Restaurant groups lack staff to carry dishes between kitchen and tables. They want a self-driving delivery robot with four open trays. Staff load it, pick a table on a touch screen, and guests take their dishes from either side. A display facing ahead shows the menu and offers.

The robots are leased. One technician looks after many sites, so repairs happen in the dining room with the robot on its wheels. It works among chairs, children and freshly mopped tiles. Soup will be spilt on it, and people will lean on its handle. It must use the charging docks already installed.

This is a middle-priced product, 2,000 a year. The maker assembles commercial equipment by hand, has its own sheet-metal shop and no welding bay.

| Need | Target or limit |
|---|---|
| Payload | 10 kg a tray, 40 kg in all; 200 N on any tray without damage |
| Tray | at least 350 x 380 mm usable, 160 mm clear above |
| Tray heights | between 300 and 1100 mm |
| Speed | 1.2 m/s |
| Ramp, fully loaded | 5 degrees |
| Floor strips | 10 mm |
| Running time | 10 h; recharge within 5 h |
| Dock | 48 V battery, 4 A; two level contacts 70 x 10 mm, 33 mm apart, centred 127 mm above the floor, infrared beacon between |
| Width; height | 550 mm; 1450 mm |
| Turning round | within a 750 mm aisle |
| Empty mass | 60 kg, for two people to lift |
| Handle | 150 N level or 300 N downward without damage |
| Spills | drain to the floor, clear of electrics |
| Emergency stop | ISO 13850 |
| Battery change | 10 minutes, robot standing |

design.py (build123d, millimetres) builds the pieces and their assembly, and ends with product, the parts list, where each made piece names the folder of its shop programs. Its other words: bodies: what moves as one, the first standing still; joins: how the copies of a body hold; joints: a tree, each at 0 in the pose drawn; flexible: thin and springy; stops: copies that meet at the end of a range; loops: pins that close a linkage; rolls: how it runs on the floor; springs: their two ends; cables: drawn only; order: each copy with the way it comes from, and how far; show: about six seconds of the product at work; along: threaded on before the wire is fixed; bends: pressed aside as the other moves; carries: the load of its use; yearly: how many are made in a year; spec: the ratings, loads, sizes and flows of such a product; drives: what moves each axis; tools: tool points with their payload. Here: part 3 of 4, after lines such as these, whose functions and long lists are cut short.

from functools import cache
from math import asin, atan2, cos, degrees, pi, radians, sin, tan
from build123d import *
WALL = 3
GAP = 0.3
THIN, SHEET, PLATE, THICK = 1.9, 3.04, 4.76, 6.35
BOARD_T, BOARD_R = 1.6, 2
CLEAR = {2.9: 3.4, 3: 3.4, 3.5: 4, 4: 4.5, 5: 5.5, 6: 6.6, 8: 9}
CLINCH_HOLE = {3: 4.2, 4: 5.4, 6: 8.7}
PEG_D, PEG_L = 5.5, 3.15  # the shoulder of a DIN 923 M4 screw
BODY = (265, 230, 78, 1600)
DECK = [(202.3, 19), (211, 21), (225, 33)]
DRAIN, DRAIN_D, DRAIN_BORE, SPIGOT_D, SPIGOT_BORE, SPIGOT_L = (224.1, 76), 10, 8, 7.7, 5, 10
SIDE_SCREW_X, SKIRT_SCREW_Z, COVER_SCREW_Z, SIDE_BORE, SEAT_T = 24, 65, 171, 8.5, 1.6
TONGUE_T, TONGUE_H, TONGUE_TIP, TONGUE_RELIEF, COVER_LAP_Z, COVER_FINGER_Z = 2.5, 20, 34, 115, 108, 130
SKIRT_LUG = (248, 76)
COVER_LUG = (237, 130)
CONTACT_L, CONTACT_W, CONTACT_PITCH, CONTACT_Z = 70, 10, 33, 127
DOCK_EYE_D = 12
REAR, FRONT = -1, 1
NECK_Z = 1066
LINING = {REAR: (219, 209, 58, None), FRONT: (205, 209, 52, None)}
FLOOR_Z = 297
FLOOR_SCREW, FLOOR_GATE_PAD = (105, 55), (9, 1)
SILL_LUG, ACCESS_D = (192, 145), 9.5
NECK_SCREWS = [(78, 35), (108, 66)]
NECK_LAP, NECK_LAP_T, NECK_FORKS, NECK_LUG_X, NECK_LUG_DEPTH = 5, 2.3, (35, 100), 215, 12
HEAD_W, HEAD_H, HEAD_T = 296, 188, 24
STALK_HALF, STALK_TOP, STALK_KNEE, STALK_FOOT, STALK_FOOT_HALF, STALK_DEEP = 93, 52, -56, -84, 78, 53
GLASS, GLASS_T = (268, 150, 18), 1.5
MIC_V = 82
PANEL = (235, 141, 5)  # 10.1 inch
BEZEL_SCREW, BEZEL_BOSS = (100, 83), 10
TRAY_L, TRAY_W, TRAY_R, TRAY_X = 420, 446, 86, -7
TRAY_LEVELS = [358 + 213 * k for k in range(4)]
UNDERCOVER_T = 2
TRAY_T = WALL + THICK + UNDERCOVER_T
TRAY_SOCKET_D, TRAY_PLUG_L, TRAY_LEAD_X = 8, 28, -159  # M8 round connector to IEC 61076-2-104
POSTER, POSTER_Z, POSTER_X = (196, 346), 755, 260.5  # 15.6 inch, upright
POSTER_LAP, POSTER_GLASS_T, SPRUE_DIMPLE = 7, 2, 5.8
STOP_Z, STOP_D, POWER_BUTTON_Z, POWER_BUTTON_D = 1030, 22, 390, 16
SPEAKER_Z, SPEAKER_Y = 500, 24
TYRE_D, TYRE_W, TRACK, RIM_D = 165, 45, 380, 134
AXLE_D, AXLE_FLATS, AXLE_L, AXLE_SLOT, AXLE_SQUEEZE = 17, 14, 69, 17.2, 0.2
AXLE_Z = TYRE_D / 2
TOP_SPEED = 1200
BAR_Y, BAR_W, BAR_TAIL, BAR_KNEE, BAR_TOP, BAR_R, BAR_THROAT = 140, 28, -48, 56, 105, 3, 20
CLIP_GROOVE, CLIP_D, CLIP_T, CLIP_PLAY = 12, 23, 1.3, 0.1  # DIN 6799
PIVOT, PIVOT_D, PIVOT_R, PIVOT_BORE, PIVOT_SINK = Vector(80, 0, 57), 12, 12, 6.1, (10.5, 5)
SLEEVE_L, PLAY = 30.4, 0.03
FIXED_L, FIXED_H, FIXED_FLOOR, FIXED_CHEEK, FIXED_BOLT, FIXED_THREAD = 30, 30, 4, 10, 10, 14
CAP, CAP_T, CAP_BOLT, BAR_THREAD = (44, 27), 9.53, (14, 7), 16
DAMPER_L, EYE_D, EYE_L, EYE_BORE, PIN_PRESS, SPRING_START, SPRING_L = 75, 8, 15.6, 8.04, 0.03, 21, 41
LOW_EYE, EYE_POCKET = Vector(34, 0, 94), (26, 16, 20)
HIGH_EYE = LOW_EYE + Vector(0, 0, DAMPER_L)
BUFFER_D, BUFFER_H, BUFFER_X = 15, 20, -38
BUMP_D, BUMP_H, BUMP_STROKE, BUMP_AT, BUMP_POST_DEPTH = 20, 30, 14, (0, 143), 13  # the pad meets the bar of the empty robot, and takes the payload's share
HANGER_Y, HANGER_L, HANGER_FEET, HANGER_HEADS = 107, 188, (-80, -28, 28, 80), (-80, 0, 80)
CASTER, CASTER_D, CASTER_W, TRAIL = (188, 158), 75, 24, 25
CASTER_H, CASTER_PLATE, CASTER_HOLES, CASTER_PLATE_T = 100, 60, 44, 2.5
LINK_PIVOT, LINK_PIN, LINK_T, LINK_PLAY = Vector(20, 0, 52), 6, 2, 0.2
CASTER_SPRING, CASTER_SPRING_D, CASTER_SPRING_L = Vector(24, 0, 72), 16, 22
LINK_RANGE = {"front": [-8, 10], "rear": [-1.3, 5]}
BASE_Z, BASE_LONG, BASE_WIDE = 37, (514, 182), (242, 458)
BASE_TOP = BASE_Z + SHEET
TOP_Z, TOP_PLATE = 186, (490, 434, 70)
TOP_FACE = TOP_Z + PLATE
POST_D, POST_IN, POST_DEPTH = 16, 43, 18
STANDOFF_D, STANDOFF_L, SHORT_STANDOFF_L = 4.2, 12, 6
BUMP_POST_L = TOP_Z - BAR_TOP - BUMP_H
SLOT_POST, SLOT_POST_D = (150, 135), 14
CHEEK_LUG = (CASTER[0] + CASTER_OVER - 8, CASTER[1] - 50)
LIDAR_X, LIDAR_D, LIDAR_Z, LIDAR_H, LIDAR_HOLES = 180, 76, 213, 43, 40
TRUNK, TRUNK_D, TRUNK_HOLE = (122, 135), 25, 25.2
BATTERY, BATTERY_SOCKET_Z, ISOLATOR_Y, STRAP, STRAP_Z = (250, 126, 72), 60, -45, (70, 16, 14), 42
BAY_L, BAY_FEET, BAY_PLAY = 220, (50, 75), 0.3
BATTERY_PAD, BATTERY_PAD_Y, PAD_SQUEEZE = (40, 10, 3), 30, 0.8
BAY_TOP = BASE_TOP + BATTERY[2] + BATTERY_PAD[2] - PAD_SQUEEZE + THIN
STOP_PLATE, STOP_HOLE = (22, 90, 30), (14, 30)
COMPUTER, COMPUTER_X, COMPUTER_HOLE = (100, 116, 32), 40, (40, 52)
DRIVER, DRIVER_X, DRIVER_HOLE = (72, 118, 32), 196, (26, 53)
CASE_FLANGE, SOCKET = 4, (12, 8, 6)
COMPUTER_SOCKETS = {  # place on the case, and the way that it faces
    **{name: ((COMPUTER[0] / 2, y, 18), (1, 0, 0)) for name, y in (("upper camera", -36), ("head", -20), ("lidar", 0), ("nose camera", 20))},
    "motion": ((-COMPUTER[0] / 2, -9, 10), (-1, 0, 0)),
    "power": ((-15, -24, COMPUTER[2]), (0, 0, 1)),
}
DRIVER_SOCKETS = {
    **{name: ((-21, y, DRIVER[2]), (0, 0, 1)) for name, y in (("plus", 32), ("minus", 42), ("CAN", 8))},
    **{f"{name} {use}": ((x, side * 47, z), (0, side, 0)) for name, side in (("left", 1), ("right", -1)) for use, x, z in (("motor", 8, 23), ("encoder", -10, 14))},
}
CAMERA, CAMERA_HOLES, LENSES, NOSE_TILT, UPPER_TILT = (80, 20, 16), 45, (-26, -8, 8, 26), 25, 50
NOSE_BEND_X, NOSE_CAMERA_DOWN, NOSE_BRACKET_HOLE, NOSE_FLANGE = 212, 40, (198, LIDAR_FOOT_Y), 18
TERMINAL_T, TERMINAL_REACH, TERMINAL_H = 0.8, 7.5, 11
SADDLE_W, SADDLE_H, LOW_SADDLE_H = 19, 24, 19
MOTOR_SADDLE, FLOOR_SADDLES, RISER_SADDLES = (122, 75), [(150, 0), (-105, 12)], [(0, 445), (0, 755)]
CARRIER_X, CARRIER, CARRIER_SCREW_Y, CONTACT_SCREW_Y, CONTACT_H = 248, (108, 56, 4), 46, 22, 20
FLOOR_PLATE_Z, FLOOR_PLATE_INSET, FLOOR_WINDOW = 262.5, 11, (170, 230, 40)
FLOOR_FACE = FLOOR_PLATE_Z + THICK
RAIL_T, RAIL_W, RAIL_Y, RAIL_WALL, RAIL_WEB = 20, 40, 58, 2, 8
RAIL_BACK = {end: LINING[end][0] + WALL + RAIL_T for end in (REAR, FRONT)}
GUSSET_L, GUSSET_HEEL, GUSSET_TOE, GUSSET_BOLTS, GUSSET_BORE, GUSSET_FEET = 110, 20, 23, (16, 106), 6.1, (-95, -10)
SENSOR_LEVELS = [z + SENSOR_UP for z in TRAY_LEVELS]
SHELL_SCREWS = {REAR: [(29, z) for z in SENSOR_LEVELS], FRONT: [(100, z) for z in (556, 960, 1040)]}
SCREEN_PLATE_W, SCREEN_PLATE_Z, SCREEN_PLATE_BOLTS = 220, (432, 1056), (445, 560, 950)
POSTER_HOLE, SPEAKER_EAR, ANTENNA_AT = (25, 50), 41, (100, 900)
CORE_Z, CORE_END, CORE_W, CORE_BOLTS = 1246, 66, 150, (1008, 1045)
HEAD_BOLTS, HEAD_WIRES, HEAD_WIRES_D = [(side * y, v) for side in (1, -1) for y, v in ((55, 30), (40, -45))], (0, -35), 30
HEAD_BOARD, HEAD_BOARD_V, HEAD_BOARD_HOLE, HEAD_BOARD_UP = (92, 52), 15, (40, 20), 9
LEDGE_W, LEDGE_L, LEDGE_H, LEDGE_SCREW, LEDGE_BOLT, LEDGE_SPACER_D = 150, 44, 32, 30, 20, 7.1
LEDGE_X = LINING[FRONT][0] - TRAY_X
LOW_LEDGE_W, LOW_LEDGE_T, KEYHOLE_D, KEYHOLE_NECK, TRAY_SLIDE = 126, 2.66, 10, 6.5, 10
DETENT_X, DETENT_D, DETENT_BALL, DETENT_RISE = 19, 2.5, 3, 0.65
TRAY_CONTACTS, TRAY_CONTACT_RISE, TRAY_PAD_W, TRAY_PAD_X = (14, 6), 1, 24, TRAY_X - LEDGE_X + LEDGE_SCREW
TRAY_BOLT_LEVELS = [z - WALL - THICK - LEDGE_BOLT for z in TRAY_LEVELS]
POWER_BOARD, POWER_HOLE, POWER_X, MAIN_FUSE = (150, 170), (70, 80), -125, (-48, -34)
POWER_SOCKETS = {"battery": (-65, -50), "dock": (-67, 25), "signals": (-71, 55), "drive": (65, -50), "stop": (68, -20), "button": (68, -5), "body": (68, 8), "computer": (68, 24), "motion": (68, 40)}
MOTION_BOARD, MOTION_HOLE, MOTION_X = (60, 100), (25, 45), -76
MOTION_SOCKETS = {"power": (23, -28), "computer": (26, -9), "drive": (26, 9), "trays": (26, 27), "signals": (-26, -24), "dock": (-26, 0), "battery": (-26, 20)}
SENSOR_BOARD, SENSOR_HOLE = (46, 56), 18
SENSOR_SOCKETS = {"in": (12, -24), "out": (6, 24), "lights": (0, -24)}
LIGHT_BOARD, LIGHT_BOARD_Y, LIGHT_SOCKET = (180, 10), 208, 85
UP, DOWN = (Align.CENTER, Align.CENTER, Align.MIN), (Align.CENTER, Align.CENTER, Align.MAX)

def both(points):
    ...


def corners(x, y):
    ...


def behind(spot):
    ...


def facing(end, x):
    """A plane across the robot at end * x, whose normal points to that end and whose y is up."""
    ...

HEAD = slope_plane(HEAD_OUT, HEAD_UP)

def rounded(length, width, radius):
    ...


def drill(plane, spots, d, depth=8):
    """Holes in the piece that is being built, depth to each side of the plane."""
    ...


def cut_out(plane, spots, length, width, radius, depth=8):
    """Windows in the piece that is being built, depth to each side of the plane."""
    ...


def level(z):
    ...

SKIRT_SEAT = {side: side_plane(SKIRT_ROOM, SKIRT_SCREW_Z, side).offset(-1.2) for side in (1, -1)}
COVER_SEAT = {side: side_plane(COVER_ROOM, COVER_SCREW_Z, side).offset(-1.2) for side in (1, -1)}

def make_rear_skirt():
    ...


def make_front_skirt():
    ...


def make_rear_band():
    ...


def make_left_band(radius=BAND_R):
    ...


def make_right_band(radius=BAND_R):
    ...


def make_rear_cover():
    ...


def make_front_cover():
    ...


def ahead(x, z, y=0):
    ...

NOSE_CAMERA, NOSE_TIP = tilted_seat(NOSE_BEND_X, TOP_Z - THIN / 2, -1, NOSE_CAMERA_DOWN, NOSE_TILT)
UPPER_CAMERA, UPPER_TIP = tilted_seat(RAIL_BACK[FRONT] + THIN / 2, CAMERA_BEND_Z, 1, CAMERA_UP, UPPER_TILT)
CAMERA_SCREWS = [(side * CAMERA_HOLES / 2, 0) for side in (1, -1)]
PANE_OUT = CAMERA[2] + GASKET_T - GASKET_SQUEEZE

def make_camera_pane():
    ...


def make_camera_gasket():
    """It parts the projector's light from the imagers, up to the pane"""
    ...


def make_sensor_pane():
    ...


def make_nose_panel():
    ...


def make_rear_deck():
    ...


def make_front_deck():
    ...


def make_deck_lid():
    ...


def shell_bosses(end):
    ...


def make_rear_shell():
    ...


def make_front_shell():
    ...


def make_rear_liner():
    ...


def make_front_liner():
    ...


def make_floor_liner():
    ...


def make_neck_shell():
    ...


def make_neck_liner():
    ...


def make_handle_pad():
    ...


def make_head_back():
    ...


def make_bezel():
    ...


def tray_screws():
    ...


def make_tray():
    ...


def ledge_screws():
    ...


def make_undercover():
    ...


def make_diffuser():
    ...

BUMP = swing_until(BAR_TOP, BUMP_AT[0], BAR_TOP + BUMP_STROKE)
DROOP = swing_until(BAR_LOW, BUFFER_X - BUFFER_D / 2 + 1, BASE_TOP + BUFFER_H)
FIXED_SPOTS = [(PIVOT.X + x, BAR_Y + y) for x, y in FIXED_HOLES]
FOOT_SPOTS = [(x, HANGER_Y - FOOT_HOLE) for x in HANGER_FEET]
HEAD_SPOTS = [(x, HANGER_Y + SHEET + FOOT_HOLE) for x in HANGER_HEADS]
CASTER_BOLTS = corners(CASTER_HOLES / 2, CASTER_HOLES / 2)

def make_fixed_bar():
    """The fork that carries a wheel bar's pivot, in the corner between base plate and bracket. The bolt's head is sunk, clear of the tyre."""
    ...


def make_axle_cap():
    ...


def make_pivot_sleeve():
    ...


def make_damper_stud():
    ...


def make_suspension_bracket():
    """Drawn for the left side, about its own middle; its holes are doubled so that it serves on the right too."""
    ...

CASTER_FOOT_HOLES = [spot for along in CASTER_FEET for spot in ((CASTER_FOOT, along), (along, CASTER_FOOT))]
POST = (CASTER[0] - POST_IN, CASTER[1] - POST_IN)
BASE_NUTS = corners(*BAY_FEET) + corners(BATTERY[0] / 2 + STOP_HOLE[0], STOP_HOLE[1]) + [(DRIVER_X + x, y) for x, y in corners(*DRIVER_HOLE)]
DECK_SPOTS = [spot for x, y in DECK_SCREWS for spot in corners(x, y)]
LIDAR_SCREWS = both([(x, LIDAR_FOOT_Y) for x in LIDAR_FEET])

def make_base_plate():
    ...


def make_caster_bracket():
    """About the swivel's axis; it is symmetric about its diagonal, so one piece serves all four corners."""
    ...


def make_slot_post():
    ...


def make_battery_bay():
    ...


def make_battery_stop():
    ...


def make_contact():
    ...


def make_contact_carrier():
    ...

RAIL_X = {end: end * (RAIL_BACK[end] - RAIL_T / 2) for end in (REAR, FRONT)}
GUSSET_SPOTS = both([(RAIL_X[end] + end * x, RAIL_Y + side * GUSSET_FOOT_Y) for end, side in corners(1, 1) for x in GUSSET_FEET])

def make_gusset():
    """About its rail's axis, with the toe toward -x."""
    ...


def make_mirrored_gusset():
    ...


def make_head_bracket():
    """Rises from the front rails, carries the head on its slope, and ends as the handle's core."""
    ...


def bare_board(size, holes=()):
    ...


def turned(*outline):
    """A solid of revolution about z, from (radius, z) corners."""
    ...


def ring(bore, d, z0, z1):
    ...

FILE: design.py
def finned_case(size, hole, screw, sockets):
    length, width, height = size
    with BuildPart() as case:
        Box(length, width, CASE_FLANGE, align=UP)
        Box(length, 2 * hole[1] - 12, height, align=UP)
        with Locations((0, 0, height)), GridLocations(0, 8, 1, 10):
            Box(length, 4, 10, mode=Mode.SUBTRACT)
        drill(Plane.XY, corners(*hole), CLEAR[screw])
        with Locations(*[Plane(spot, z_dir=way).offset(SOCKET[2]) for spot, way in sockets.values()]):
            Box(*SOCKET, align=DOWN)
            Box(SOCKET[0] - 2, SOCKET[1] - 2, SOCKET[2], mode=Mode.SUBTRACT)
    return case.part


def make_lidar():
    with BuildPart() as lidar:
        add(turned((0, 0), (LIDAR_D / 2, 0), (LIDAR_D / 2, 18), (34, 20), (32, LIDAR_H - 3), (29, LIDAR_H), (0, LIDAR_H)))
        drill(Plane.XY, corners(LIDAR_HOLES / 2, LIDAR_HOLES / 2), 3, 6)
    return lidar.part


def make_camera():
    with BuildPart() as camera:
        extrude(rounded(*CAMERA[:2], 8)(0), CAMERA[2])
        drill(level(CAMERA[2]), [(x, 0) for x in LENSES], 9, 1)
        drill(Plane.XY, CAMERA_SCREWS, 3, 6)
    return camera.part


def make_touch_screen():
    with BuildPart() as screen:
        extrude(rounded(*GLASS)(0), GLASS_T)
        extrude(rounded(*PANEL[:2], 1.5)(0), -PANEL[2])
    return screen.part


def make_poster_screen():
    depth = POSTER_X - WALL - RAIL_BACK[FRONT] - THIN - GAP
    with BuildPart() as screen:
        Box(100, 240, depth - 1, align=UP)
        with Locations((0, 0, depth)):
            Box(POSTER[0] + 14, POSTER[1] + 14, 8, align=DOWN)
        drill(Plane.XY, corners(*POSTER_HOLE), 4)
    return screen.part


def make_poster_glass():
    with BuildPart() as glass:
        extrude(rounded(*POSTER, 0)(0.5 - POSTER_LAP), POSTER_GLASS_T)
    return glass.part


def make_head_computer():
    with BuildPart() as board:
        add(bare_board(HEAD_BOARD, corners(*HEAD_BOARD_HOLE)))
        Box(44, 36, 12, align=UP)
        with Locations((0, 0, 12)), GridLocations(6, 0, 6, 1):
            Box(3, 36, 12, mode=Mode.SUBTRACT)
        with Locations((0, 3 - HEAD_BOARD[1] / 2)):
            Box(32, 6, 8, align=UP)
        with GridLocations(64, 0, 2, 1):
            Box(6, 20, 6, align=UP)
    return board.part


def make_speaker():
    with BuildPart() as speaker:
        extrude(rounded(40, 70, 5)(0), 26)
        extrude(rounded(12, 2 * SPEAKER_EAR + 10, 5)(0), 3)
        cut_out(level(26), [(0, 0)], 32, 60, 15, 2)
        drill(Plane.XY, both([(0, SPEAKER_EAR)]), CLEAR[3])
    return speaker.part


def make_stop_button():
    return turned((0, -45), (10, -45), (10, -14), (STOP_D / 2, -14), (STOP_D / 2, 0), (15, 0), (15, 6), (10, 7), (10, 13), (19, 13), (20, 19), (14, 24), (0, 25))


def make_power_button():
    return turned((0, -24), (7, -24), (7, -12), (POWER_BUTTON_D / 2, -12), (POWER_BUTTON_D / 2, 0), (9.5, 0), (9, 1.2), (7, 1.2), (6.5, 0.4), (0, 0.2))


def make_dock_eye():
    return turned((0, -8), (8, -8), (8, 0), (DOCK_EYE_D / 2, 0), (DOCK_EYE_D / 2, 21), (5, 22), (4, 22), (3.5, 20.5), (2, 20.5), (1.4, 21.4), (0, 21.8))


def make_tray_socket():
    r = TRAY_SOCKET_D / 2
    return turned((0, -10), (r, -10), (r, 0), (r + 1, 0), (r + 1, 3), (r, 3), (r, 11), (r - 1, 11), (r - 1, 4), (0, 4))


def make_tray_plug():
    r = TRAY_SOCKET_D / 2
    return turned((0, 11), (r, 11), (r, 5), (r + 1.5, 5), (r + 1.5, 15), (r, 15), (r, 23), (2.5, TRAY_PLUG_L), (0, TRAY_PLUG_L))


def make_tray_contacts():
    """Three sprung pins, from the top of the shelf that they stand in."""
    with BuildPart() as block:
        extrude(rounded(*TRAY_CONTACTS, 1.5)(0), -LOW_LEDGE_T)
        extrude(level(-LOW_LEDGE_T) * rounded(*TRAY_CONTACTS, 1.5)(-2), -7)
        with GridLocations(4, 0, 3, 1):
            Cylinder(0.75, TRAY_CONTACT_RISE, align=UP)
    return block.part


def make_ball_plunger():
    with BuildPart() as plunger:
        add(ring(0, 5, -0.1, -12.1))
        with Locations((0, 0, DETENT_RISE - DETENT_BALL / 2)):
            Sphere(DETENT_BALL / 2)
    return plunger.part


def make_thumb_screw():
    return turned((0, -8), (2, -8), (2, 0), (4, 0), (4, 6), (8, 6), (8, 9), (7.5, 9.5), (0, 9.5))


def make_shoulder_screw(length):
    return turned((0, -6), (2, -6), (2, 0), (PEG_D / 2, 0), (PEG_D / 2, length), (4.25, length), (4.25, length + 2), (3.8, length + 2.4), (0, length + 2.4))


def make_ring_terminal():
    with BuildPart() as terminal:
        Cylinder(4, TERMINAL_T, align=UP)
        Box(TERMINAL_REACH, 4, TERMINAL_T, align=(Align.MIN, Align.CENTER, Align.MIN))
        with Locations((TERMINAL_REACH, 0)):
            Cylinder(2.3, TERMINAL_H, align=UP)
        Hole(2.15)
    return terminal.part


def make_wire_saddle(height):
    """Cables pass through it along x."""
    with BuildPart() as saddle:
        with BuildSketch(Plane.YZ):
            with Locations((0, height / 2)):
                RectangleRounded(SADDLE_W - 1, height, 2)
                RectangleRounded(SADDLE_W - 3, height - 2, 1, mode=Mode.SUBTRACT)
        extrude(amount=2.5, both=True)
        Box(SADDLE_W, SADDLE_W, 1.5, align=UP)
    return saddle.part


def make_blanking_plug():
    r = ACCESS_D / 2
    return turned((0, 1.5), (r, 1.3), (r + 1.5, 0.5), (r + 1.5, 0), (r - 0.05, 0), (r - 0.05, -WALL - 0.1), (r + 0.3, -WALL - 0.3), (r - 0.5, -7), (r - 1.2, -7), (r - 1, 0), (0, 0))


# Machine screws without a lock nut carry a locking patch on the thread, which is not drawn
HEADS = {  # diameter, height, key
    "ISO4762": {5: (8.5, 5, 4), 6: (10, 6, 5), 8: (13, 8, 6)},
    "ISO7380": {3: (5.7, 1.65, 2), 4: (7.6, 2.2, 2.5), 5: (9.5, 2.75, 3), 6: (10.5, 3.3, 4)},
    "TAPPING": {2.9: (5.5, 2.4, 2), 3.5: (6.6, 2.9, 2.5)},
}


def make_screw(standard, d, length):
    head, height, key = HEADS[standard][d]
    crown = {"ISO4762": [(1, 0.9), (0.9, 1)], "ISO7380": [(1, 0.15), (0.9, 0.4), (0.45, 1)], "TAPPING": [(1, 0.58), (0.67, 1)]}[standard]
    tip = (0.1 * d, 0.8 * d) if standard == "TAPPING" else (0.4 * d, 0.1 * d)
    with BuildPart() as screw:
        add(turned((0, -length), (tip[0], -length), (d / 2, tip[1] - length), (d / 2, 0), (head / 2, 0), *[(r * head / 2, z * height) for r, z in crown], (0, height)))
        with BuildSketch(level(height)):
            RegularPolygon(key / 2, 6, major_radius=False)
        extrude(amount=-0.55 * height, mode=Mode.SUBTRACT)
    return screw.part


def make_nut(d, flats, height, collar=0):
    with BuildPart() as nut:
        with BuildSketch():
            RegularPolygon(flats / 2, 6, major_radius=False)
        extrude(amount=height)
        Cylinder(0.47 * flats, height + collar, align=UP)
        Hole(d / 2)
    return nut.part


def make_clinch_nut(d, body, height):
    shank = CLINCH_HOLE[d] / 2
    return turned((d / 2, -0.9), (shank, -0.9), (shank, 0), (body / 2, 0), (body / 2, height), (d / 2, height))


# ---------------------------------------------------------------- where each copy goes, in the order of assembly

PLACES, BODIES, JOINS, JOINTS, LOOPS, STOPS, BENDS, SPRINGS, DRIVES, WHEELS = {}, {"frame": []}, [], [], [], [], [], [], [], []
ABOVE, BELOW = (0, 0, 1), (0, 0, -1)
FLIP = Rot(180, 0, 0)


def place(piece, *locations, body="frame"):
    """Enters copies of a piece and gives their names."""
    known = PLACES.setdefault(piece, [])
    names = [f"{piece}-{len(known) + k + 1}" for k in range(len(locations))]
    known += locations
    BODIES.setdefault(body, []).extend(names)
    return names


def put(piece, locations=(Location(),), way=None, travel=60, body="frame", join=None):
    """One step; unless a way is given, the copies come from where their own z points."""
    names = place(piece, *locations, body=body)
    JOINS.extend([name, *join] for name in names if join)
    return {"put": names, "from": list(way or locations[0].z_axis.direction), "travel": travel}


def group(name, steps, way=ABOVE, travel=200, **more):
    return [{"group": name, "steps": steps}, {"put": [f"@{name}"], **(more or {"from": list(way), "travel": travel})}]


def latest(piece):
    return f"{piece}-{len(PLACES[piece])}"


def on(plane, spots):
    return [plane * Pos(*spot) for spot in spots]


def under(plane, spots):
    return [plane * Pos(*spot) * FLIP for spot in spots]


def hinge(joint, parent, child, at, axis=(0, 1, 0), **more):
    JOINTS.append({"name": joint, "type": "hinge", "on": parent, "moves": child, "at": list(at), "axis": list(axis), **more})


def caster(end, side):
    """The step that puts a caster under its bracket."""
    which = "front" if end == FRONT else "rear"
    swivel, link, wheel = (f"{which} {'left' if side > 0 else 'right'} {part}" for part in ("swivel", "link", "caster"))
    axis, spring = Pos(end * CASTER[0], side * CASTER[1]), f"{which.capitalize()} caster spring"
    hub, seat = axis * Pos(-TRAIL, 0, CASTER_D / 2) * Rot(90, 0, 0), Plane(axis.position + CASTER_SPRING, z_dir=(1, 0, 0))
    unit = place("Caster plate", axis) + place("Caster fork", axis, body=swivel) + place(spring, seat.location, body=swivel)
    unit += place("Caster link", axis, body=link) + place("Caster wheel", hub, body=wheel)
    hinge(swivel, "frame", swivel, axis.position + Vector(0, 0, CASTER_H - 12), ABOVE)
    hinge(link, swivel, link, axis.position + LINK_PIVOT, range=LINK_RANGE[which], holds_by="load")
    hinge(wheel, link, wheel, hub.position)
    SPRINGS.append({"copy": latest(spring), "from": [link, list(seat.origin)], "to": [swivel, list(seat.offset(CASTER_SPRING_L).origin)]})
    WHEELS.append([wheel, latest("Caster wheel")])
    return {"put": unit, "from": list(BELOW), "travel": 100}


def drive_module(side, name):
    """A sprung wheel bar, built aside and bolted to the base plate, and its hub motor, which goes in from below."""
    bar, wheel, tube, rod = (f"{name} {part}" for part in ("wheel bar", "wheel", "damper", "damper rod"))
    middle, axle = Vector(0, side * BAR_Y, 0), Vector(0, 0, AXLE_Z)
    damper = Plane(LOW_EYE + middle)
    feet, heads, fork = ([(x, side * y) for x, y in spots] for spots in (FOOT_SPOTS, HEAD_SPOTS, FIXED_SPOTS))

    def across(point, y, way=1):
        return [Pos(point.X, side * y, point.Z) * Rot(-90 * side * way, 0, 0)]

    # Nothing holds a setting here: the robot's weight on the springs sets the bar's angle
    hinge(f"{name} suspension", "frame", bar, PIVOT + middle, range=[DROOP, BUMP], holds_by="load")
    hinge(tube, bar, tube, LOW_EYE + middle)
    JOINTS.append({"name": rod, "type": "slide", "on": tube, "moves": rod, "at": list(HIGH_EYE + middle), "axis": [0, 0, 1], "range": [-11, 8]})
    LOOPS.append({"between": [rod, "frame"], "at": list(HIGH_EYE + middle), "axis": [0, 1, 0]})

    arm = [put("Wheel bar", [Pos(axle + middle) * Rot(90, 0, 0)], body=bar)]
    pressed = (latest("Wheel bar"), "press")
    arm += [put("Bush", across(PIVOT, BAR_Y + way * BAR_W / 2, way), body=bar, join=pressed) for way in (1, -1)]
    arm.append(put("Pivot sleeve", across(PIVOT, BAR_Y - SLEEVE_L / 2)))
    unit = place("Damper body", damper.location, body=tube) + place("Damper rod", damper.location, body=rod) + place("Damper spring", damper.offset(SPRING_START).location, body=tube)
    arm += [{"put": unit, "from": list(ABOVE), "travel": 60}, put("Damper pin", across(LOW_EYE, BAR_Y - BAR_W / 2), body=bar, join=pressed)]
    arm.append(put("Fixed bar", [Pos(PIVOT.X, middle.Y, BASE_TOP) * Rot(0, 0, 90 - 90 * side)], BELOW))
    arm.append(put("Cap screw M6x65", across(PIVOT, BAR_Y + SLEEVE_L / 2 + FIXED_CHEEK - PIVOT_SINK[1]), travel=100))

    steps = [put("Suspension bracket", [Rot(0, 0, 90 - 90 * side)])]
    pressed = (latest("Suspension bracket"), "press")
    steps += [put("Clinch nut M6", on(level(BASE_TOP + SHEET), feet), join=pressed), put("Clinch nut M6", under(level(TOP_Z - SHEET), heads), join=pressed)]
    steps += [put("Damper stud", across(HIGH_EYE, HANGER_Y + SHEET)), put("Cap screw M8x16", across(HIGH_EYE, HANGER_Y, -1))]
    steps += [*group(f"{name} arm", arm, (0, side, 0), 80), put("Lock nut M6", across(PIVOT, HANGER_Y, -1))]
    steps += [put(piece, across(HIGH_EYE, BAR_Y + EYE_POCKET[1] / 2 + out)) for piece, out in (("Washer M5", 0), ("Button screw M5x12", 1))]
    hub = across(axle, TRACK / 2)[0]
    unit = place("Hub stator", hub, body=bar) + place("Hub encoder", hub, body=bar)
    for piece, locations in (("Hub rotor", [hub]), ("Hub cover", [hub]), ("Hub seal", [hub]), ("Hub bearing", [hub * Pos(0, 0, z) for z in (-21, 8)]), ("Tyre", [hub])):
        unit += place(piece, *locations, body=wheel)
    cap = Plane(middle + Vector(0, 0, AXLE_Z - AXLE_FLATS / 2 - CAP_T))
    buffer = [put("Droop buffer", [Pos(BUFFER_X, side * BAR_Y, BASE_TOP)]), put("Lock nut M4", under(level(BASE_Z), [(BUFFER_X, side * BAR_Y)]))]
    steps = [*buffer, *group(f"{name} drive", steps), put("Button screw M6x12", under(level(BASE_Z), feet)), put("Button screw M5x12", under(level(BASE_Z), fork))]
    # The clip enters its groove once the axle's shoulder is home; then the cap's screws are tightened to 8 N m
    clip = Plane(axle + Vector(0, side * (BAR_Y - BAR_W / 2 - CLIP_PLAY)), x_dir=ABOVE, z_dir=(0, -side, 0))
    steps += [{"put": unit, "from": list(BELOW), "travel": 200}, put("Axle clip", [clip.location], BELOW, body=bar)]
    steps += [put("Axle cap", [cap.location], BELOW, body=bar), put("Cap screw M6x20", under(cap, corners(*CAP_BOLT)), body=bar)]

    hinge(wheel, bar, wheel, hub.position)
    BENDS.append([f"Bump pad-{len(PLACES['Wheel bar'])}", latest("Wheel bar")])
    STOPS.append({"joint": f"{name} suspension", "at": BUMP, "between": BENDS[-1]})
    STOPS.append({"joint": f"{name} suspension", "at": DROOP, "between": [latest("Wheel bar"), latest("Droop buffer")]})
    SPRINGS.append({"copy": latest("Damper spring"), "from": [tube, list(damper.offset(SPRING_START).origin)], "to": [rod, list(damper.offset(SPRING_START + SPRING_L).origin)]})
    DRIVES.append({"joint": wheel, "by": [latest("Hub stator"), latest("Hub rotor")], "rated": 6, "peak": 15, "speed": round(degrees(TOP_SPEED / AXLE_Z))})
    WHEELS.append([wheel, latest("Tyre")])
    return steps


def caster_module(end, side):
    corner = Pos(end * CASTER[0], side * CASTER[1]) * Rot(0, 0, degrees(atan2(side, end)) - 45)
    steps = [put("Caster bracket", [corner])]
    nuts = on(corner * Pos(0, 0, CASTER_H + SHEET), CASTER_BOLTS) + on(corner * Pos(0, 0, BASE_TOP + SHEET), CASTER_FOOT_HOLES)
    pressed = (latest("Caster bracket"), "press")
    steps.append(put("Clinch nut M6", nuts, join=pressed))
    if end == FRONT:
        steps.append(put("Clinch nut M4", [Pos(CHEEK_LUG[0], side * CHEEK_LUG[1], CASTER_H + SHEET)], join=pressed))
    steps += [put("Chassis post", [corner * Pos(-POST_IN, -POST_IN, CASTER_H + SHEET)]), put("Button screw M6x16", [corner * Pos(-POST_IN, -POST_IN, CASTER_H) * FLIP], travel=90)]
    steps += [caster(end, side), put("Button screw M6x12", under(corner * Pos(0, 0, CASTER_H - CASTER_PLATE_T), CASTER_BOLTS), travel=120)]
    return [*group(f"corner {pressed[0]}", steps), put("Button screw M6x12", under(corner * Pos(0, 0, BASE_Z), CASTER_FOOT_HOLES))]


COMPUTER_AT, DRIVER_AT = Pos(COMPUTER_X, 0, BAY_TOP - THIN + SHORT_STANDOFF_L), Pos(DRIVER_X, 0, BASE_TOP)
POWER_AT = Pos(POWER_X, 0, TOP_FACE - STANDOFF_L) * FLIP  # it hangs under the top plate, with its fuse behind the rear cover
MOTION_AT = Pos(MOTION_X, 0, BAY_TOP - THIN + STANDOFF_L)
SENSOR_AT = [facing(FRONT, STANDOFF_L - RAIL_BACK[REAR] - THIN) * Pos(0, z) for z in SENSOR_LEVELS]
HEAD_FLOOR = HEAD.offset(WALL - STALK_DEEP)
HEAD_BOARD_AT = HEAD_FLOOR * Pos(0, HEAD_BOARD_V, HEAD_BOARD_UP)
DOCK = facing(REAR, CARRIER_X) * Pos(0, CONTACT_Z)
BUTTON_AT = ahead(BODY[0], POWER_BUTTON_Z).location
TRAY_SOCKETS = [ahead(-LINING[REAR][0], z).location for z in TRAY_BOLT_LEVELS]


def board_on_standoffs(piece, at, holes, sheet):
    standoffs = put("Standoff M3x12", on(at * Pos(0, 0, -STANDOFF_L), holes), join=(latest(sheet), "press"))
    return [standoffs, put(piece, [at]), put("Button screw M3x6", on(at * Pos(0, 0, BOARD_T), holes))]


def battery_stop(end):
    stop = Rot(0, 0, 90 - 90 * end) * Pos(BATTERY[0] / 2, 0, BASE_TOP)
    return [put("Battery stop", [stop], (end, 0, 0), 150), put("Thumb screw" if end == REAR else "Button screw M4x8", on(stop * Pos(0, 0, THIN), both([STOP_HOLE])), travel=20)]


def camera_steps(seat):
    steps = [put("Depth camera", [seat.location]), put("Button screw M3x6", under(seat.offset(-THIN), CAMERA_SCREWS))]
    return steps + [put("Camera gasket", [seat.offset(CAMERA[2]).location], join=(latest("Depth camera"), "glue"))]


def chassis_steps():
    pressed = ("Base plate-1", "press")
    steps = [put("Base plate"), put("Clinch nut M4", under(level(BASE_Z), BASE_NUTS), join=pressed), put("Clinch nut M4", on(level(BASE_TOP), both([SKIRT_LUG])), join=pressed)]
    steps += [put("Clinch nut M4", under(seat.offset(-TONGUE_T - SHEET), [(0, 0)]), join=pressed) for seat in SKIRT_SEAT.values()]
    steps.append(put("Shoulder screw", under(level(BASE_Z), behind(SKIRT_LUG))))
    steps += [step for end, side in corners(FRONT, 1) for step in caster_module(end, side)]
    steps += [*drive_module(1, "left"), *drive_module(-1, "right")]
    bay = [put("Battery bay"), *board_on_standoffs("Motion board", MOTION_AT, corners(*MOTION_HOLE), "Battery bay")]
    bay.append(put("Standoff M3x6", on(COMPUTER_AT * Pos(0, 0, -SHORT_STANDOFF_L), corners(*COMPUTER_HOLE)), join=("Battery bay-1", "press")))
    bay += [put("Navigation computer", [COMPUTER_AT]), put("Button screw M3x8", on(COMPUTER_AT * Pos(0, 0, CASE_FLANGE), corners(*COMPUTER_HOLE)))]
    bay.append(put("Battery pad", under(level(BAY_TOP - THIN), both([(0, BATTERY_PAD_Y)])), travel=90, join=("Battery bay-1", "glue")))
    steps += [*group("battery bay", bay), put("Button screw M4x8", on(level(BASE_TOP + THIN), corners(*BAY_FEET)), travel=200), *battery_stop(FRONT)]
    steps += [put("Servo driver", [DRIVER_AT], travel=200), put("Button screw M4x10", on(Pos(DRIVER_X, 0, BASE_TOP + CASE_FLANGE), corners(*DRIVER_HOLE)), travel=200)]
    steps.append(put("Wire saddle", on(level(BASE_TOP), both([MOTOR_SADDLE])), travel=200, join=("Base plate-1", "glue")))

    top = [put("Top plate"), *board_on_standoffs("Power board", POWER_AT, corners(*POWER_HOLE), "Top plate")]
    top.append(put("Deck standoff", on(level(TOP_Z), DECK_SPOTS), BELOW, join=("Top plate-1", "press")))
    top += [put("Slot post", on(level(TOP_FACE), corners(*SLOT_POST))), put("Cap screw M8x16", under(level(TOP_Z), corners(*SLOT_POST)))]
    top += [put("Bump post", under(level(TOP_Z), both([BUMP_AT]))), put("Button screw M4x12", on(level(TOP_FACE), both([BUMP_AT])))]
    top += [put("Bump pad", under(level(TOP_Z - BUMP_POST_L), both([BUMP_AT]))), put("Shoulder screw", under(level(TOP_Z), behind(COVER_LUG)))]
    lidar = [put("Lidar bracket", [Pos(LIDAR_X, 0)]), put("Lidar", [Pos(LIDAR_X, 0, LIDAR_Z)])]
    lidar.append(put("Button screw M3x6", under(Pos(LIDAR_X, 0, LIDAR_Z - THIN), corners(LIDAR_HOLES / 2, LIDAR_HOLES / 2))))
    top += [*group("lidar", lidar, BELOW), put("Button screw M4x8", under(Pos(LIDAR_X, 0, TOP_Z - THIN), LIDAR_SCREWS), travel=80)]
    camera = [put("Camera bracket"), *camera_steps(NOSE_CAMERA)]
    top += [*group("nose camera", camera, BELOW), put("Button screw M4x8", under(level(TOP_Z - THIN), both([NOSE_BRACKET_HOLE])), travel=80)]
    steps += [*group("top plate", top), put("Button screw M6x16", on(level(TOP_FACE), corners(*POST)), travel=100), put("Button screw M6x12", on(level(TOP_FACE), both(HEAD_SPOTS)), travel=100)]
    for half, drains in (("Front deck", both([DRAIN])), ("Rear deck", behind(DRAIN))):
        steps += [put(half, travel=100), put("Drain tube", on(Plane.XY, drains), BELOW, 200, join=(latest(half), "glue"))]
    return steps + [put("Deck lid", travel=100), put("Deck screw", on(level(DECK[-1][0]), DECK_SPOTS))]


def closing_steps():
    """The rear skin slides onto pegs and is held by the four side screws alone, so that pack, isolator and fuse are reached with the robot standing."""
    steps = [put("Battery", [Pos(0, 0, BASE_TOP)], (-1, 0, 0), 420), *battery_stop(REAR)]
    steps += [put("Front skirt", way=(1, 0, 0), travel=300), put("Button screw M4x10", under(level(BASE_Z - WALL), both([SKIRT_LUG]))), put("Front cover", way=(1, 0, 0), travel=300)]
    nose = [put("Nose panel"), put("Camera pane", [NOSE_CAMERA.offset(PANE_OUT).location], (-1, 0, 0), 100, join=("Nose panel-1", "glue"))]
    steps += group("nose", nose, (1, 0, 0), 120)
    steps.append(put("Button screw M4x8", under(level(CASTER_H - WALL), both([CHEEK_LUG])) + under(level(TOP_Z - WALL), both([COVER_LUG])), travel=200))
    back = DOCK * Pos(0, 0, -CARRIER[2])
    poles = both([(0, CONTACT_PITCH / 2)])
    dock = [put("Contact carrier", [back]), put("Contact", on(DOCK, poles)), put("Button screw M4x10", under(back, corners(CONTACT_SCREW_Y, CONTACT_PITCH / 2)))]
    dock += [put("Ring terminal", under(DOCK, poles)), put("Button screw M4x6", under(DOCK * Pos(0, 0, -TERMINAL_T), poles))]
    dock.append(put("Dock eye", [back], (1, 0, 0), join=("Contact carrier-1", "glue")))
    cover = [put("Rear cover"), *group("dock", dock, (1, 0, 0), 300), put("Tapping screw 3.5x13", under(back, [(CARRIER_SCREW_Y, 0), (-CARRIER_SCREW_Y, 0)]), travel=300)]
    steps += [put("Rear skirt", way=(-1, 0, 0), travel=320), *group("rear cover", cover, (-1, 0, 0), 320)]
    steps.append(put("Rear band", way=(-1, 0, 0), travel=300, join=("Rear cover-1", "glue")))
    for side, band in ((1, "Left band"), (-1, "Right band")):
        steps += [put(band, way=(0, side, 0), join=("Front cover-1", "glue")), put("Side screw", [seats[side].offset(SEAT_T).location for seats in (SKIRT_SEAT, COVER_SEAT)])]
    return steps


def well_cover(y, z):
    """On the front shell's crowned face."""
    crown = BODY[3]
    out = Vector(1, 0, 0).rotate(Axis.Z, degrees(asin(y / crown)))
    return Plane(Vector(BODY[0] - crown, 0, z) + out * crown, z_dir=out).location


def bracket_steps(z):
    """A tray's two brackets; their spacers stand on the rails, so that the liners are held but carry no preload."""
    steps, low = [], z == TRAY_BOLT_LEVELS[0]
    piece = "Low tray bracket" if low else "Tray bracket"
    for turn in (0, 180):
        ledge = Pos(TRAY_X, 0, z + LEDGE_BOLT) * Rot(0, 0, turn) * Pos(LEDGE_X, 0)
        bolts = [ledge * Pos(-SHEET, y, -LEDGE_BOLT) * Rot(0, -90, 0) for y in (RAIL_Y, -RAIL_Y)]
        bracket = [put(piece, [ledge]), put("Bracket spacer", bolts, join=(latest(piece), "press"))]
        if low and turn:
            bracket.append(put("Tray contacts", [ledge * Pos(-LEDGE_SCREW, 0)], BELOW, join=(latest(piece), "glue")))
        steps += [*group(f"ledge {latest(piece)}", bracket, bolts[0].z_axis.direction, 60), put("Button screw M5x20", bolts)]
        if low:
            steps.append(put("Ball plunger", [ledge * Pos(-DETENT_X, RAIL_Y)]))
    return steps

def body_steps():
    frame = [put("Floor plate"), put("Clinch nut M6", under(level(FLOOR_PLATE_Z), GUSSET_SPOTS), join=("Floor plate-1", "press"))]
    for end, side in corners(1, 1):
        foot = Pos(RAIL_X[end], side * RAIL_Y, FLOOR_FACE)
        leg = [put("Front rail" if end == FRONT else "Rear rail", [foot])]
        leg += [put(gusset, [foot * Rot(0, 0, 90 - 90 * end)], (0, hand * end, 0)) for gusset, hand in (("Gusset", 1), ("Mirrored gusset", -1))]
        for piece, flank in (("Cap screw M6x55", side), ("Lock nut M6", -side)):
            leg.append(put(piece, [foot * Pos(0, flank * (RAIL_W / 2 + SHEET), z) * Rot(-90 * flank, 0, 0) for z in GUSSET_BOLTS]))
        frame += group(f"leg {leg[0]['put'][0]}", leg, travel=30)
    frame += [put("Button screw M6x16", on(level(FLOOR_FACE + SHEET), GUSSET_SPOTS)), put("Wire saddle", on(level(FLOOR_FACE), FLOOR_SADDLES), join=("Floor plate-1", "glue"))]
    steps = [*group("upper frame", frame), put("Cap screw M8x16", on(level(FLOOR_FACE), corners(*SLOT_POST))), put("Conduit", [Pos(*TRUNK)], travel=120, join=("Floor plate-1", "glue"))]

    for k, at in enumerate(SENSOR_AT, 1):
        back = at * Pos(0, 0, -STANDOFF_L)
        sensor = [put("Sensor plate", [back]), *board_on_standoffs("Sensor board", at, [(SENSOR_HOLE, 0), (-SENSOR_HOLE, 0)], "Sensor plate")]
        sensor.append(put("Light baffle", [at * Pos(0, 0, BOARD_T)], join=(latest("Sensor board"), "glue")))
        steps += [*group(f"tray sensor {k}", sensor, (-1, 0, 0), 60), put("Button screw M5x12", under(back, [(RAIL_Y, 0), (-RAIL_Y, 0)]))]

    back, face = facing(FRONT, RAIL_BACK[FRONT]), facing(FRONT, RAIL_BACK[FRONT] + THIN)
    wells = [(side * y, z) for y, z in SHELL_SCREWS[FRONT] for side in (1, -1)]
    screen = [put("Screen plate"), put("Clinch nut M3", under(back, wells) + under(back * Pos(0, SPEAKER_Z), corners(SPEAKER_Y, SPEAKER_EAR)), join=("Screen plate-1", "press"))]
    screen.append(put("Low wire saddle", [at * Rot(0, 0, 90) for at in under(back, RISER_SADDLES)], join=("Screen plate-1", "glue")))
    screen += [put("Poster screen", on(face, [(0, POSTER_Z)])), put("Button screw M4x8", under(back * Pos(0, POSTER_Z), corners(*POSTER_HOLE)))]
    screen += [put("Speaker", on(face, [(SPEAKER_Y, SPEAKER_Z), (-SPEAKER_Y, SPEAKER_Z)])), put("Button screw M3x8", on(face * Pos(0, SPEAKER_Z, 3), corners(SPEAKER_Y, SPEAKER_EAR)))]
    screen += camera_steps(UPPER_CAMERA)
    steps += [*group("screen plate", screen, (1, 0, 0), 60), put("Button screw M5x12", on(face, [(y, z) for y in (RAIL_Y, -RAIL_Y) for z in SCREEN_PLATE_BOLTS]))]

    steps += [put("Floor liner", travel=900), put("Button screw M4x8", on(level(FLOOR_FACE + WALL), corners(*FLOOR_SCREW)))]
    steps += [put("Head bracket", travel=100), put("Button screw M5x20", on(face.offset(PLATE), [(y, z) for y in (RAIL_Y, -RAIL_Y) for z in CORE_BOLTS]))]

    stop = ahead(BODY[0], STOP_Z).location
    shell = [put("Front shell"), put("Camera pane", [UPPER_CAMERA.offset(PANE_OUT).location], (-1, 0, 0), join=("Front shell-1", "glue"))]
    shell += [put("Stop button", [stop]), put("Stop button nut", [stop * Pos(0, 0, -WALL - 0.06) * FLIP])]
    shell += [put("Power button", [BUTTON_AT]), put("Power button nut", [BUTTON_AT * Pos(0, 0, -WALL - 0.03) * FLIP], travel=30)]
    shell.append(put("Poster glass", [ahead(POSTER_X, POSTER_Z).location], join=("Front shell-1", "glue")))
    steps += [*group("front shell", shell, (1, 0, 0), 320), put("Rear shell", way=(-1, 0, 0), travel=320)]
    steps += [put("Button screw M3x8", on(face.offset(WALL), wells)), put("Screw cover", [well_cover(*well) for well in wells], (1, 0, 0), join=("Front shell-1", "glue"))]
    steps.append(put("Tapping screw 3.5x13", [boss * Pos(0, 0, -THIN) * FLIP for boss in shell_bosses(REAR)]))
    steps += [put("Button screw M4x8", on(level(FLOOR_FACE + WALL), behind(SILL_LUG))), put("Sill peg", on(level(FLOOR_FACE), both([SILL_LUG])))]
    steps.append(put("Blanking plug", on(level(FLOOR_Z), corners(*SILL_LUG)), join=("Floor liner-1", "snap")))
    windows = [put("Rear liner"), put("Sensor pane", on(facing(REAR, LINING[REAR][0] + WALL), [(0, z) for z in SENSOR_LEVELS]), join=("Rear liner-1", "glue"))]
    windows += [put("Tray socket", TRAY_SOCKETS), put("Tray socket nut", [at * Pos(0, 0, -WALL) * FLIP for at in TRAY_SOCKETS])]
    lining = [put("Front liner"), put("Antenna", on(facing(FRONT, LINING[FRONT][0] + WALL), [(side * ANTENNA_AT[0], ANTENNA_AT[1]) for side in (1, -1)]), join=("Front liner-1", "glue"))]
    steps += [*group("rear liner", windows, path=[[0, 0, 50], [150, 0, 0], [0, -500, 0]]), *group("front liner", lining, path=[[0, 0, 60], [-150, 0, 0], [0, -500, 0]])]
    steps += [step for z in TRAY_BOLT_LEVELS for step in bracket_steps(z)]

    steps += [{"put": place("Neck liner", Location()), "path": [[-40, 0, 0], [0, 0, -20], [0, -400, 0]]}]
    steps += [put("Button screw M4x10", on(level(NECK_Z + WALL), both([(NECK_LUG_X, RAIL_Y)])), travel=30), put("Neck shell", travel=250)]
    steps += [put("Tapping screw 3.5x16", on(level(CORE_Z + PLATE + WALL), both(NECK_SCREWS))), put("Handle pad", join=("Neck shell-1", "glue"))]
    steps += [put("Head back", way=HEAD.z_dir), put("Button screw M5x8", on(HEAD_FLOOR, HEAD_BOLTS), travel=80), put("Head computer", [HEAD_BOARD_AT], travel=80)]
    steps += [put("Tapping screw 2.9x9.5", on(HEAD_BOARD_AT * Pos(0, 0, BOARD_T), corners(*HEAD_BOARD_HOLE)), travel=80)]
    bezel = [put("Bezel"), put("Microphone array", [HEAD * Pos(0, MIC_V, HEAD_T - WALL - 0.5) * FLIP], join=("Bezel-1", "glue"))]
    bezel.append(put("Touch screen", [HEAD.offset(HEAD_T - GLASS_T).location], join=("Bezel-1", "glue")))
    steps += [*group("bezel", bezel, HEAD.z_dir, 60), put("Tapping screw 2.9x9.5", on(HEAD.offset(BEZEL_BOSS + 2.5), corners(*BEZEL_SCREW)))]
    return steps + [put("Screw cover", on(HEAD.offset(HEAD_T), corners(*BEZEL_SCREW)), join=("Bezel-1", "glue"))]


def tray_steps(z, socket):
    """The upper trays are screwed down and plugged in by hand from below. The lowest is pushed sideways until it clicks, onto contacts that are plugged in before."""
    bottom = Pos(TRAY_X, 0, z - TRAY_T)
    inside = bottom * Pos(0, 0, UNDERCOVER_T)
    steps = [put("Tray", [Pos(TRAY_X, 0, z)])]
    steps.append(put("Diffuser", [Pos(TRAY_X, 0, z) * Rot(0, 0, turn) * Pos(0, -TRAY_W / 2) * Rot(90, 0, 0) for turn in (0, 180)], BELOW, join=(latest("Tray"), "glue")))
    carrier = [put("Undercover", [bottom]), put("Tray stiffener", [inside])]
    carrier.append(put("Light board", [inside * Rot(0, 0, turn) * Pos(0, LIGHT_BOARD_Y) for turn in (0, 180)], join=(latest("Undercover"), "glue")))
    steps += [*group(f"carrier {z}", carrier, BELOW, 60), put("Tapping screw 2.9x9.5", under(bottom, tray_screws()))]
    if z == TRAY_LEVELS[0]:
        steps += [put("Shoulder screw", under(inside, ledge_screws())), put("Tray contact pad", under(level(z - WALL), [(TRAY_PAD_X, 0)]), join=(latest("Tray"), "glue"))]
        JOINS.extend([latest("Tray stiffener"), f"Ball plunger-{k}", "snap"] for k in (1, 2))
        return [put("Tray plug", [socket]), *group(f"tray {z}", steps, path=[[0, -TRAY_SLIDE, 0], [0, 0, 100], [0, -510, 0]])]
    steps = group(f"tray {z}", steps, path=[[0, 0, 10], [0, -520, 0]])
    return steps + [put("Thumb screw", under(inside * Pos(0, 0, -SHEET), ledge_screws()), travel=20), put("Tray plug", [socket])]


ORDER = chassis_steps() + body_steps() + [step for z, socket in zip(TRAY_LEVELS, TRAY_SOCKETS) for step in tray_steps(z, socket)] + closing_steps()


# ---------------------------------------------------------------- harness

# The boards' plugs, and the inline ones at the conduit's head and in the service loops, are not drawn
BEND = 3.3  # a cable's bend radius, in diameters
RISER_X = LINING[FRONT][0] + WALL + 7
UNDER_FLOOR = FLOOR_Z - 13
LOOP_Y = 58
TRUNK_WAY = [(TRUNK[0], 100, 167), (*TRUNK, 167), (*TRUNK, UNDER_FLOOR), (78, TRUNK[1], UNDER_FLOOR), (78, 0, UNDER_FLOOR), (RAIL_X[FRONT], 0, UNDER_FLOOR), (RAIL_X[FRONT], 0, 880)]


def lead(d, *way, colour="black", start=()):
    """A cable on the frame, which rounds each corner of its way."""
    points = [Vector(p) for p in way]
    runs = [(b - a).normalized() for a, b in zip(points, points[1:])]
    through = [(points[0], runs[0])]
    for corner, before, after in zip(points[1:], runs, runs[1:]):
        reach = BEND * d * max(tan(radians(before.get_angle(after)) / 2), 0.5)
        through += [(corner - before * reach, before), (corner + after * reach, after)]
    through.append((points[-1], runs[-1]))
    return {"d": d, "finish": f"{colour} rubber", "through": [*start, *(["frame", list(p), list(run)] for p, run in through)]}


def trunk(column, row):
    """One of the six lanes through the conduit, under the floor and up the front upright."""
    points, aside = [Vector(p) for p in TRUNK_WAY], Vector(3 * column, 0, 5.5 * row)
    runs = [(b - a).normalized() for a, b in zip(points, points[1:])]
    lane = []
    for corner, before, after in zip(points, runs[:1] + runs, runs + runs[-1:]):
        mitre = aside - before * aside.dot(after)
        aside = mitre - after * mitre.dot(after)
        lane.append(corner + mitre)
    return lane


def plug(at, x, y, z=0):
    return (at * Pos(x, y, z)).position


def edge_plug(at, size, spot, clear, pole=0):
    """The mouth of a socket on a board's edge, and a point clear in front of it."""
    end = 1 if spot[0] > 0 else -1
    return [plug(at, x, spot[1] + pole, BOARD_T + 2.5) for x in (spot[0] + 2 * end, end * (size[0] / 2 + clear))]


def power(name, clear=30, pole=0):
    return edge_plug(POWER_AT, POWER_BOARD, POWER_SOCKETS[name], clear, pole)


def motion(name, clear=17):
    return edge_plug(MOTION_AT, MOTION_BOARD, MOTION_SOCKETS[name], clear)


def case_plug(at, sockets, name, clear):
    """A point clear in front of a case's socket, and the socket's floor."""
    spot, way = sockets[name]
    return [at.position + Vector(spot) + Vector(way) * out for out in (clear, SOCKET[2] / 2)]


def computer(name, clear):
    return case_plug(COMPUTER_AT, COMPUTER_SOCKETS, name, clear)


def driver(name, clear):
    return case_plug(DRIVER_AT, DRIVER_SOCKETS, name, clear)


def at_height(point, z, ahead=0):
    return Vector(point.X + ahead, point.Y, z)


def to_driver(name, y, z):
    """From over the computer down to the servo driver, under the lidar's way out."""
    over, terminal = driver(name, 26)
    return [(COMPUTER_X + COMPUTER[0] / 2 + 8, y, z), (LIDAR_X - LIDAR_D / 2, y, over.Z), over, terminal]


def chassis_cables():
    """The dock's three leads hang in loops behind the pack, so that the rear cover can be drawn off and set down."""
    cables, pack_x, pack_z, loop_z = [], -BATTERY[0] / 2 - 6, BASE_TOP + BATTERY_SOCKET_Z, BASE_TOP + 12
    for pole, colour, name in ((1, "red", "plus"), (-1, "black", "minus")):
        mouth, bend = power("battery", 20 + 3 * pole, 3.6 * pole)
        cables.append(lead(4, mouth, bend, at_height(bend, pack_z), (pack_x, mouth.Y, pack_z), colour=colour))
        mouth, bend = power("dock", 25, 2.5 * pole)
        contact, low = plug(DOCK, TERMINAL_REACH, pole * CONTACT_PITCH / 2, -TERMINAL_H), loop_z + 2 * pole
        loop = [(bend.X, -LOOP_Y, low), *((2 * pole - 165, y, z) for y, z in ((-LOOP_Y, low), (contact.Y, low), (contact.Y, contact.Z)))]
        cables.append(lead(3, mouth, bend, at_height(bend, low), *loop, contact, colour=colour))
        mouth = power("drive", 0, 3.6 * pole)[0]
        cables.append(lead(4, mouth, *to_driver(name, mouth.Y, mouth.Z), colour=colour))
    for side, name in ((1, "left"), (-1, "right")):
        for d, up, use in ((5, 2, "motor"), (3.5, -2.7, "encoder")):
            beside, terminal = driver(f"{name} {use}", 28)
            saddle = Vector(MOTOR_SADDLE[0], side * MOTOR_SADDLE[1], beside.Z - 5)
            axle = [f"{name} wheel bar", [0, side * (TRACK / 2 - AXLE_L), AXLE_Z + up], [0, -side, 0]]
            loop = [f"{name} wheel bar", [45, side * 78, AXLE_Z + 22 + 2 * up], [1, 0, 0]]
            cables.append(lead(d, saddle, beside, terminal, start=[axle, loop]))
    bus = at_height(motion("drive")[1], COMPUTER_AT.position.Z + COMPUTER[2] + 5)
    lidar, port = Vector(LIDAR_X, 0, LIDAR_Z), computer("lidar", 0)[1]
    signals, data = power("signals", 15), motion("battery", 50)
    eye_loop = [(-156, 0, loop_z), (-156, LOOP_Y, loop_z), (-215, LOOP_Y, loop_z), (-215, 0, loop_z), (-215, 0, CONTACT_Z)]
    return cables + [
        lead(3, *motion("dock", 50), *eye_loop, plug(DOCK, 0, 0, -CARRIER[2] - 8)),
        lead(3, *data, at_height(data[1], pack_z), (pack_x, data[1].Y, pack_z)),
        lead(4, *signals, at_height(signals[1], data[0].Z), *motion("signals", 30)[::-1]),
        lead(3, *motion("drive"), bus, *to_driver("CAN", bus.Y, bus.Z)),
        lead(3, motion("computer")[0], computer("motion", 0)[1]),
        lead(4, *power("motion", 21), *motion("power")[::-1]),
        lead(4, *power("computer", 75), computer("power", 0)[1]),
        lead(3.5, lidar, at_height(lidar, port.Z), port),
        lead(3.5, *(plug(NOSE_CAMERA, CAMERA[0] / 2 + out, 0, CAMERA[2] / 2) for out in (0, 20)), (150, 60, 140), *computer("nose camera", 35)),
    ]


def to_head(y):
    """Along the slope, through the head bracket and the stalk's floor, to the head computer's lower edge."""
    v, level_with = HEAD_WIRES[1], HEAD_BOARD_UP + BOARD_T + 3
    return [plug(HEAD_FLOOR, y, *spot) for spot in ((2 * v, -17), (v, -17), (v, level_with), (HEAD_BOARD_V - HEAD_BOARD[1] / 2, level_with))]


def front_cables():
    def from_power(name, lane):
        return [*power(name), at_height(power(name)[1], lane[0].Z, 30), (lane[0].X, POWER_SOCKETS[name][1], lane[0].Z), *lane[1:]]

    def from_computer(name, lane):
        front, port = computer(name, lane[0].X - COMPUTER_X - COMPUTER[0] / 2)
        return [port, front, at_height(front, lane[0].Z), *lane[1:]]

    plate, camera = RAIL_BACK[FRONT] + THIN, [plug(UPPER_CAMERA, CAMERA[0] / 2 - 5, 0, back) for back in (-19, 0)]
    # Service loops let the front shell and the bezel come away far enough to reach their plugs
    stop_loop = [(RAIL_X[FRONT] - 3, 0, 940), (RAIL_X[FRONT] - 3, -25, 975), (242, -25, 1000), (242, -75, 1000), (242, -75, STOP_Z), (242, -10, STOP_Z)]
    button_loop = [(RAIL_X[FRONT], -18, 420), (240, -18, 420), (240, -18, 330), (245, 5, 330), (245, 0, POWER_BUTTON_Z - 7)]
    screen_loop = [(32, 15, -12), (72, 15, -12), (72, -45, -12), (-20, -45, -6), (-20, 0, 0), (20, 0, 0)]
    microphone_loop = [(-32, 15, -15), (-32, -50, -15), (-70, -50, -15), (-70, 25, 8), (-32, MIC_V, 8)]
    cables = [
        lead(3.5, *from_power("stop", trunk(-1, 0)), *stop_loop, colour="yellow"),
        lead(3, *from_power("button", trunk(-1, -1)[:-1]), *button_loop),
        lead(4, *from_power("body", trunk(1, 0)), *to_head(0), colour="red"),
        lead(4, *from_computer("head", trunk(1, 1)), *to_head(5), colour="blue"),
        lead(3.5, *from_computer("upper camera", trunk(-1, 1)), (RAIL_X[FRONT], camera[0].Y, camera[0].Z), *camera),
        lead(4, (plate, -15, POSTER_Z + 105), (RISER_X, -15, POSTER_Z + 105), *to_head(-5)),
        lead(4, plug(HEAD_BOARD_AT, 32, 0, 6), *(plug(HEAD, *spot) for spot in screen_loop), plug(HEAD, 20, 0, HEAD_T - GLASS_T - PANEL[2])),
        lead(2, plug(HEAD_BOARD_AT, -32, 0, 6), *(plug(HEAD, *spot) for spot in microphone_loop), plug(HEAD, -32, MIC_V, HEAD_T - 2 * WALL)),
    ]
    for side in (1, -1):
        y, aerial = side * SPEAKER_Y, side * ANTENNA_AT[0]
        cables.append(lead(2, (plate, y, SPEAKER_Z), (RISER_X, y, SPEAKER_Z), (RISER_X, y, STOP_Z), (RISER_X, side * 10, NECK_Z), *to_head(side * 9)))
        cables.append(lead(1.2, (RISER_X - 6, aerial, ANTENNA_AT[1] + 35), (RISER_X, aerial, NECK_Z + 8), (RISER_X, side * 12, NECK_Z + 18), *to_head(side * 12), colour="grey"))
    return cables


def tray_cables():
    def mouth(at, name, aside=0):
        x, y = SENSOR_SOCKETS[name]
        return plug(at, x + aside, SENSOR_BOARD[1] / 2 * (1 if y > 0 else -1), BOARD_T + 2)

    lane, first, start = trunk(1, -1)[:4], mouth(SENSOR_AT[0], "in"), motion("trays")
    cables = [lead(3.5, *start, (start[1].X, 60, 155), (lane[0].X, 60, 155), *lane, (lane[-1].X, first.Y, lane[-1].Z), at_height(first, lane[-1].Z), first)]
    for below, above in zip(SENSOR_AT, SENSOR_AT[1:]):
        a, b = mouth(below, "out"), mouth(above, "in")
        cables.append(lead(3.5, a, at_height(a, a.Z + 20), at_height(a, (a.Z + b.Z) / 2, -15), at_height(b, b.Z - 20), b))
    for at, socket, level_z in zip(SENSOR_AT, TRAY_SOCKETS, TRAY_LEVELS):
        z, rear, top = level_z - WALL - THICK / 2, 7 - TRAY_L / 2, mouth(at, "lights")
        cables.append(lead(2, top, at_height(top, z + 20), *(plug(socket, *spot) for spot in ((-15, 25, -22), (-15, -35, -22), (0, -35, -22), (0, 0, -22), (0, 0, -10)))))
        for side in (1, -1):
            tail = [plug(socket, side, up, TRAY_PLUG_L + out) for up, out in ((0, 0), (0, 55), (12, 55))]
            round_tray = [(TRAY_LEAD_X, 1), (rear, 1), (rear, 150), (-178, 195), (-148, LIGHT_BOARD_Y), (-LIGHT_BOARD[0] / 2, LIGHT_BOARD_Y)]
            inside = [(TRAY_X + x, side * y, z) for x, y in round_tray]
            if level_z == TRAY_LEVELS[0]:
                cables.append(lead(1.5, *tail, (TRAY_PAD_X + TRAY_CONTACTS[0] / 2 + 2, side, tail[-1].Z)))
                cables.append(lead(1.5, (TRAY_PAD_X - TRAY_CONTACTS[0] / 2, side, z), *inside[1:]))
            else:
                cables.append(lead(1.5, *tail, (TRAY_X + TRAY_LEAD_X, side, tail[-1].Z), *inside))
    return cables


def copies(name, piece):
    return [at * piece for at in PLACES[name]]


if __name__ == "__main__":
    assembly = Compound(children=[
        *copies("Rear skirt", make_rear_skirt()),  # Rear skirt
        *copies("Front skirt", make_front_skirt()),  # Front skirt
        *copies("Nose panel", make_nose_panel()),  # Nose panel
        *copies("Rear deck", make_rear_deck()),  # Rear deck
        *copies("Front deck", make_front_deck()),  # Front deck
        *copies("Deck lid", make_deck_lid()),  # Deck lid
        *copies("Rear liner", make_rear_liner()),  # Rear liner
        *copies("Front liner", make_front_liner()),  # Front liner
        *copies("Floor liner", make_floor_liner()),  # Floor liner
        *copies("Neck liner", make_neck_liner()),  # Neck liner
        *copies("Handle pad", make_handle_pad()),  # Handle pad
        *copies("Head back", make_head_back()),  # Head back
        *copies("Tray", make_tray()),  # Tray
        *copies("Undercover", make_undercover()),  # Undercover
        *copies("Rear cover", make_rear_cover()),  # Rear cover
        *copies("Front cover", make_front_cover()),  # Front cover
        *copies("Rear shell", make_rear_shell()),  # Rear shell
        *copies("Front shell", make_front_shell()),  # Front shell
        *copies("Neck shell", make_neck_shell()),  # Neck shell
        *copies("Bezel", make_bezel()),  # Bezel
        *copies("Rear band", make_rear_band()),  # Rear band
        *copies("Left band", make_left_band()),  # Left band
        *copies("Right band", make_right_band()),  # Right band
        *copies("Camera pane", make_camera_pane()),  # Camera pane
        *copies("Camera gasket", make_camera_gasket()),  # Camera gasket
        *copies("Sensor pane", make_sensor_pane()),  # Sensor pane
        *copies("Diffuser", make_diffuser()),  # Diffuser
        *copies("Contact", make_contact()),  # Contact
        *copies("Contact carrier", make_contact_carrier()),  # Contact carrier
        *copies("Base plate", make_base_plate()),  # Base plate
        *copies("Caster bracket", make_caster_bracket()),  # Caster bracket
        *copies("Suspension bracket", make_suspension_bracket()),  # Suspension bracket
        *copies("Head bracket", make_head_bracket()),  # Head bracket
        *copies("Axle cap", make_axle_cap()),  # Axle cap
        *copies("Gusset", make_gusset()),  # Gusset
        *copies("Mirrored gusset", make_mirrored_gusset()),  # Mirrored gusset
        *copies("Battery bay", make_battery_bay()),  # Battery bay
        *copies("Battery stop", make_battery_stop()),  # Battery stop
        *copies("Pivot sleeve", make_pivot_sleeve()),  # Pivot sleeve
        *copies("Damper stud", make_damper_stud()),  # Damper stud
        *copies("Slot post", make_slot_post()),  # Slot post
        *copies("Fixed bar", make_fixed_bar()),  # Fixed bar
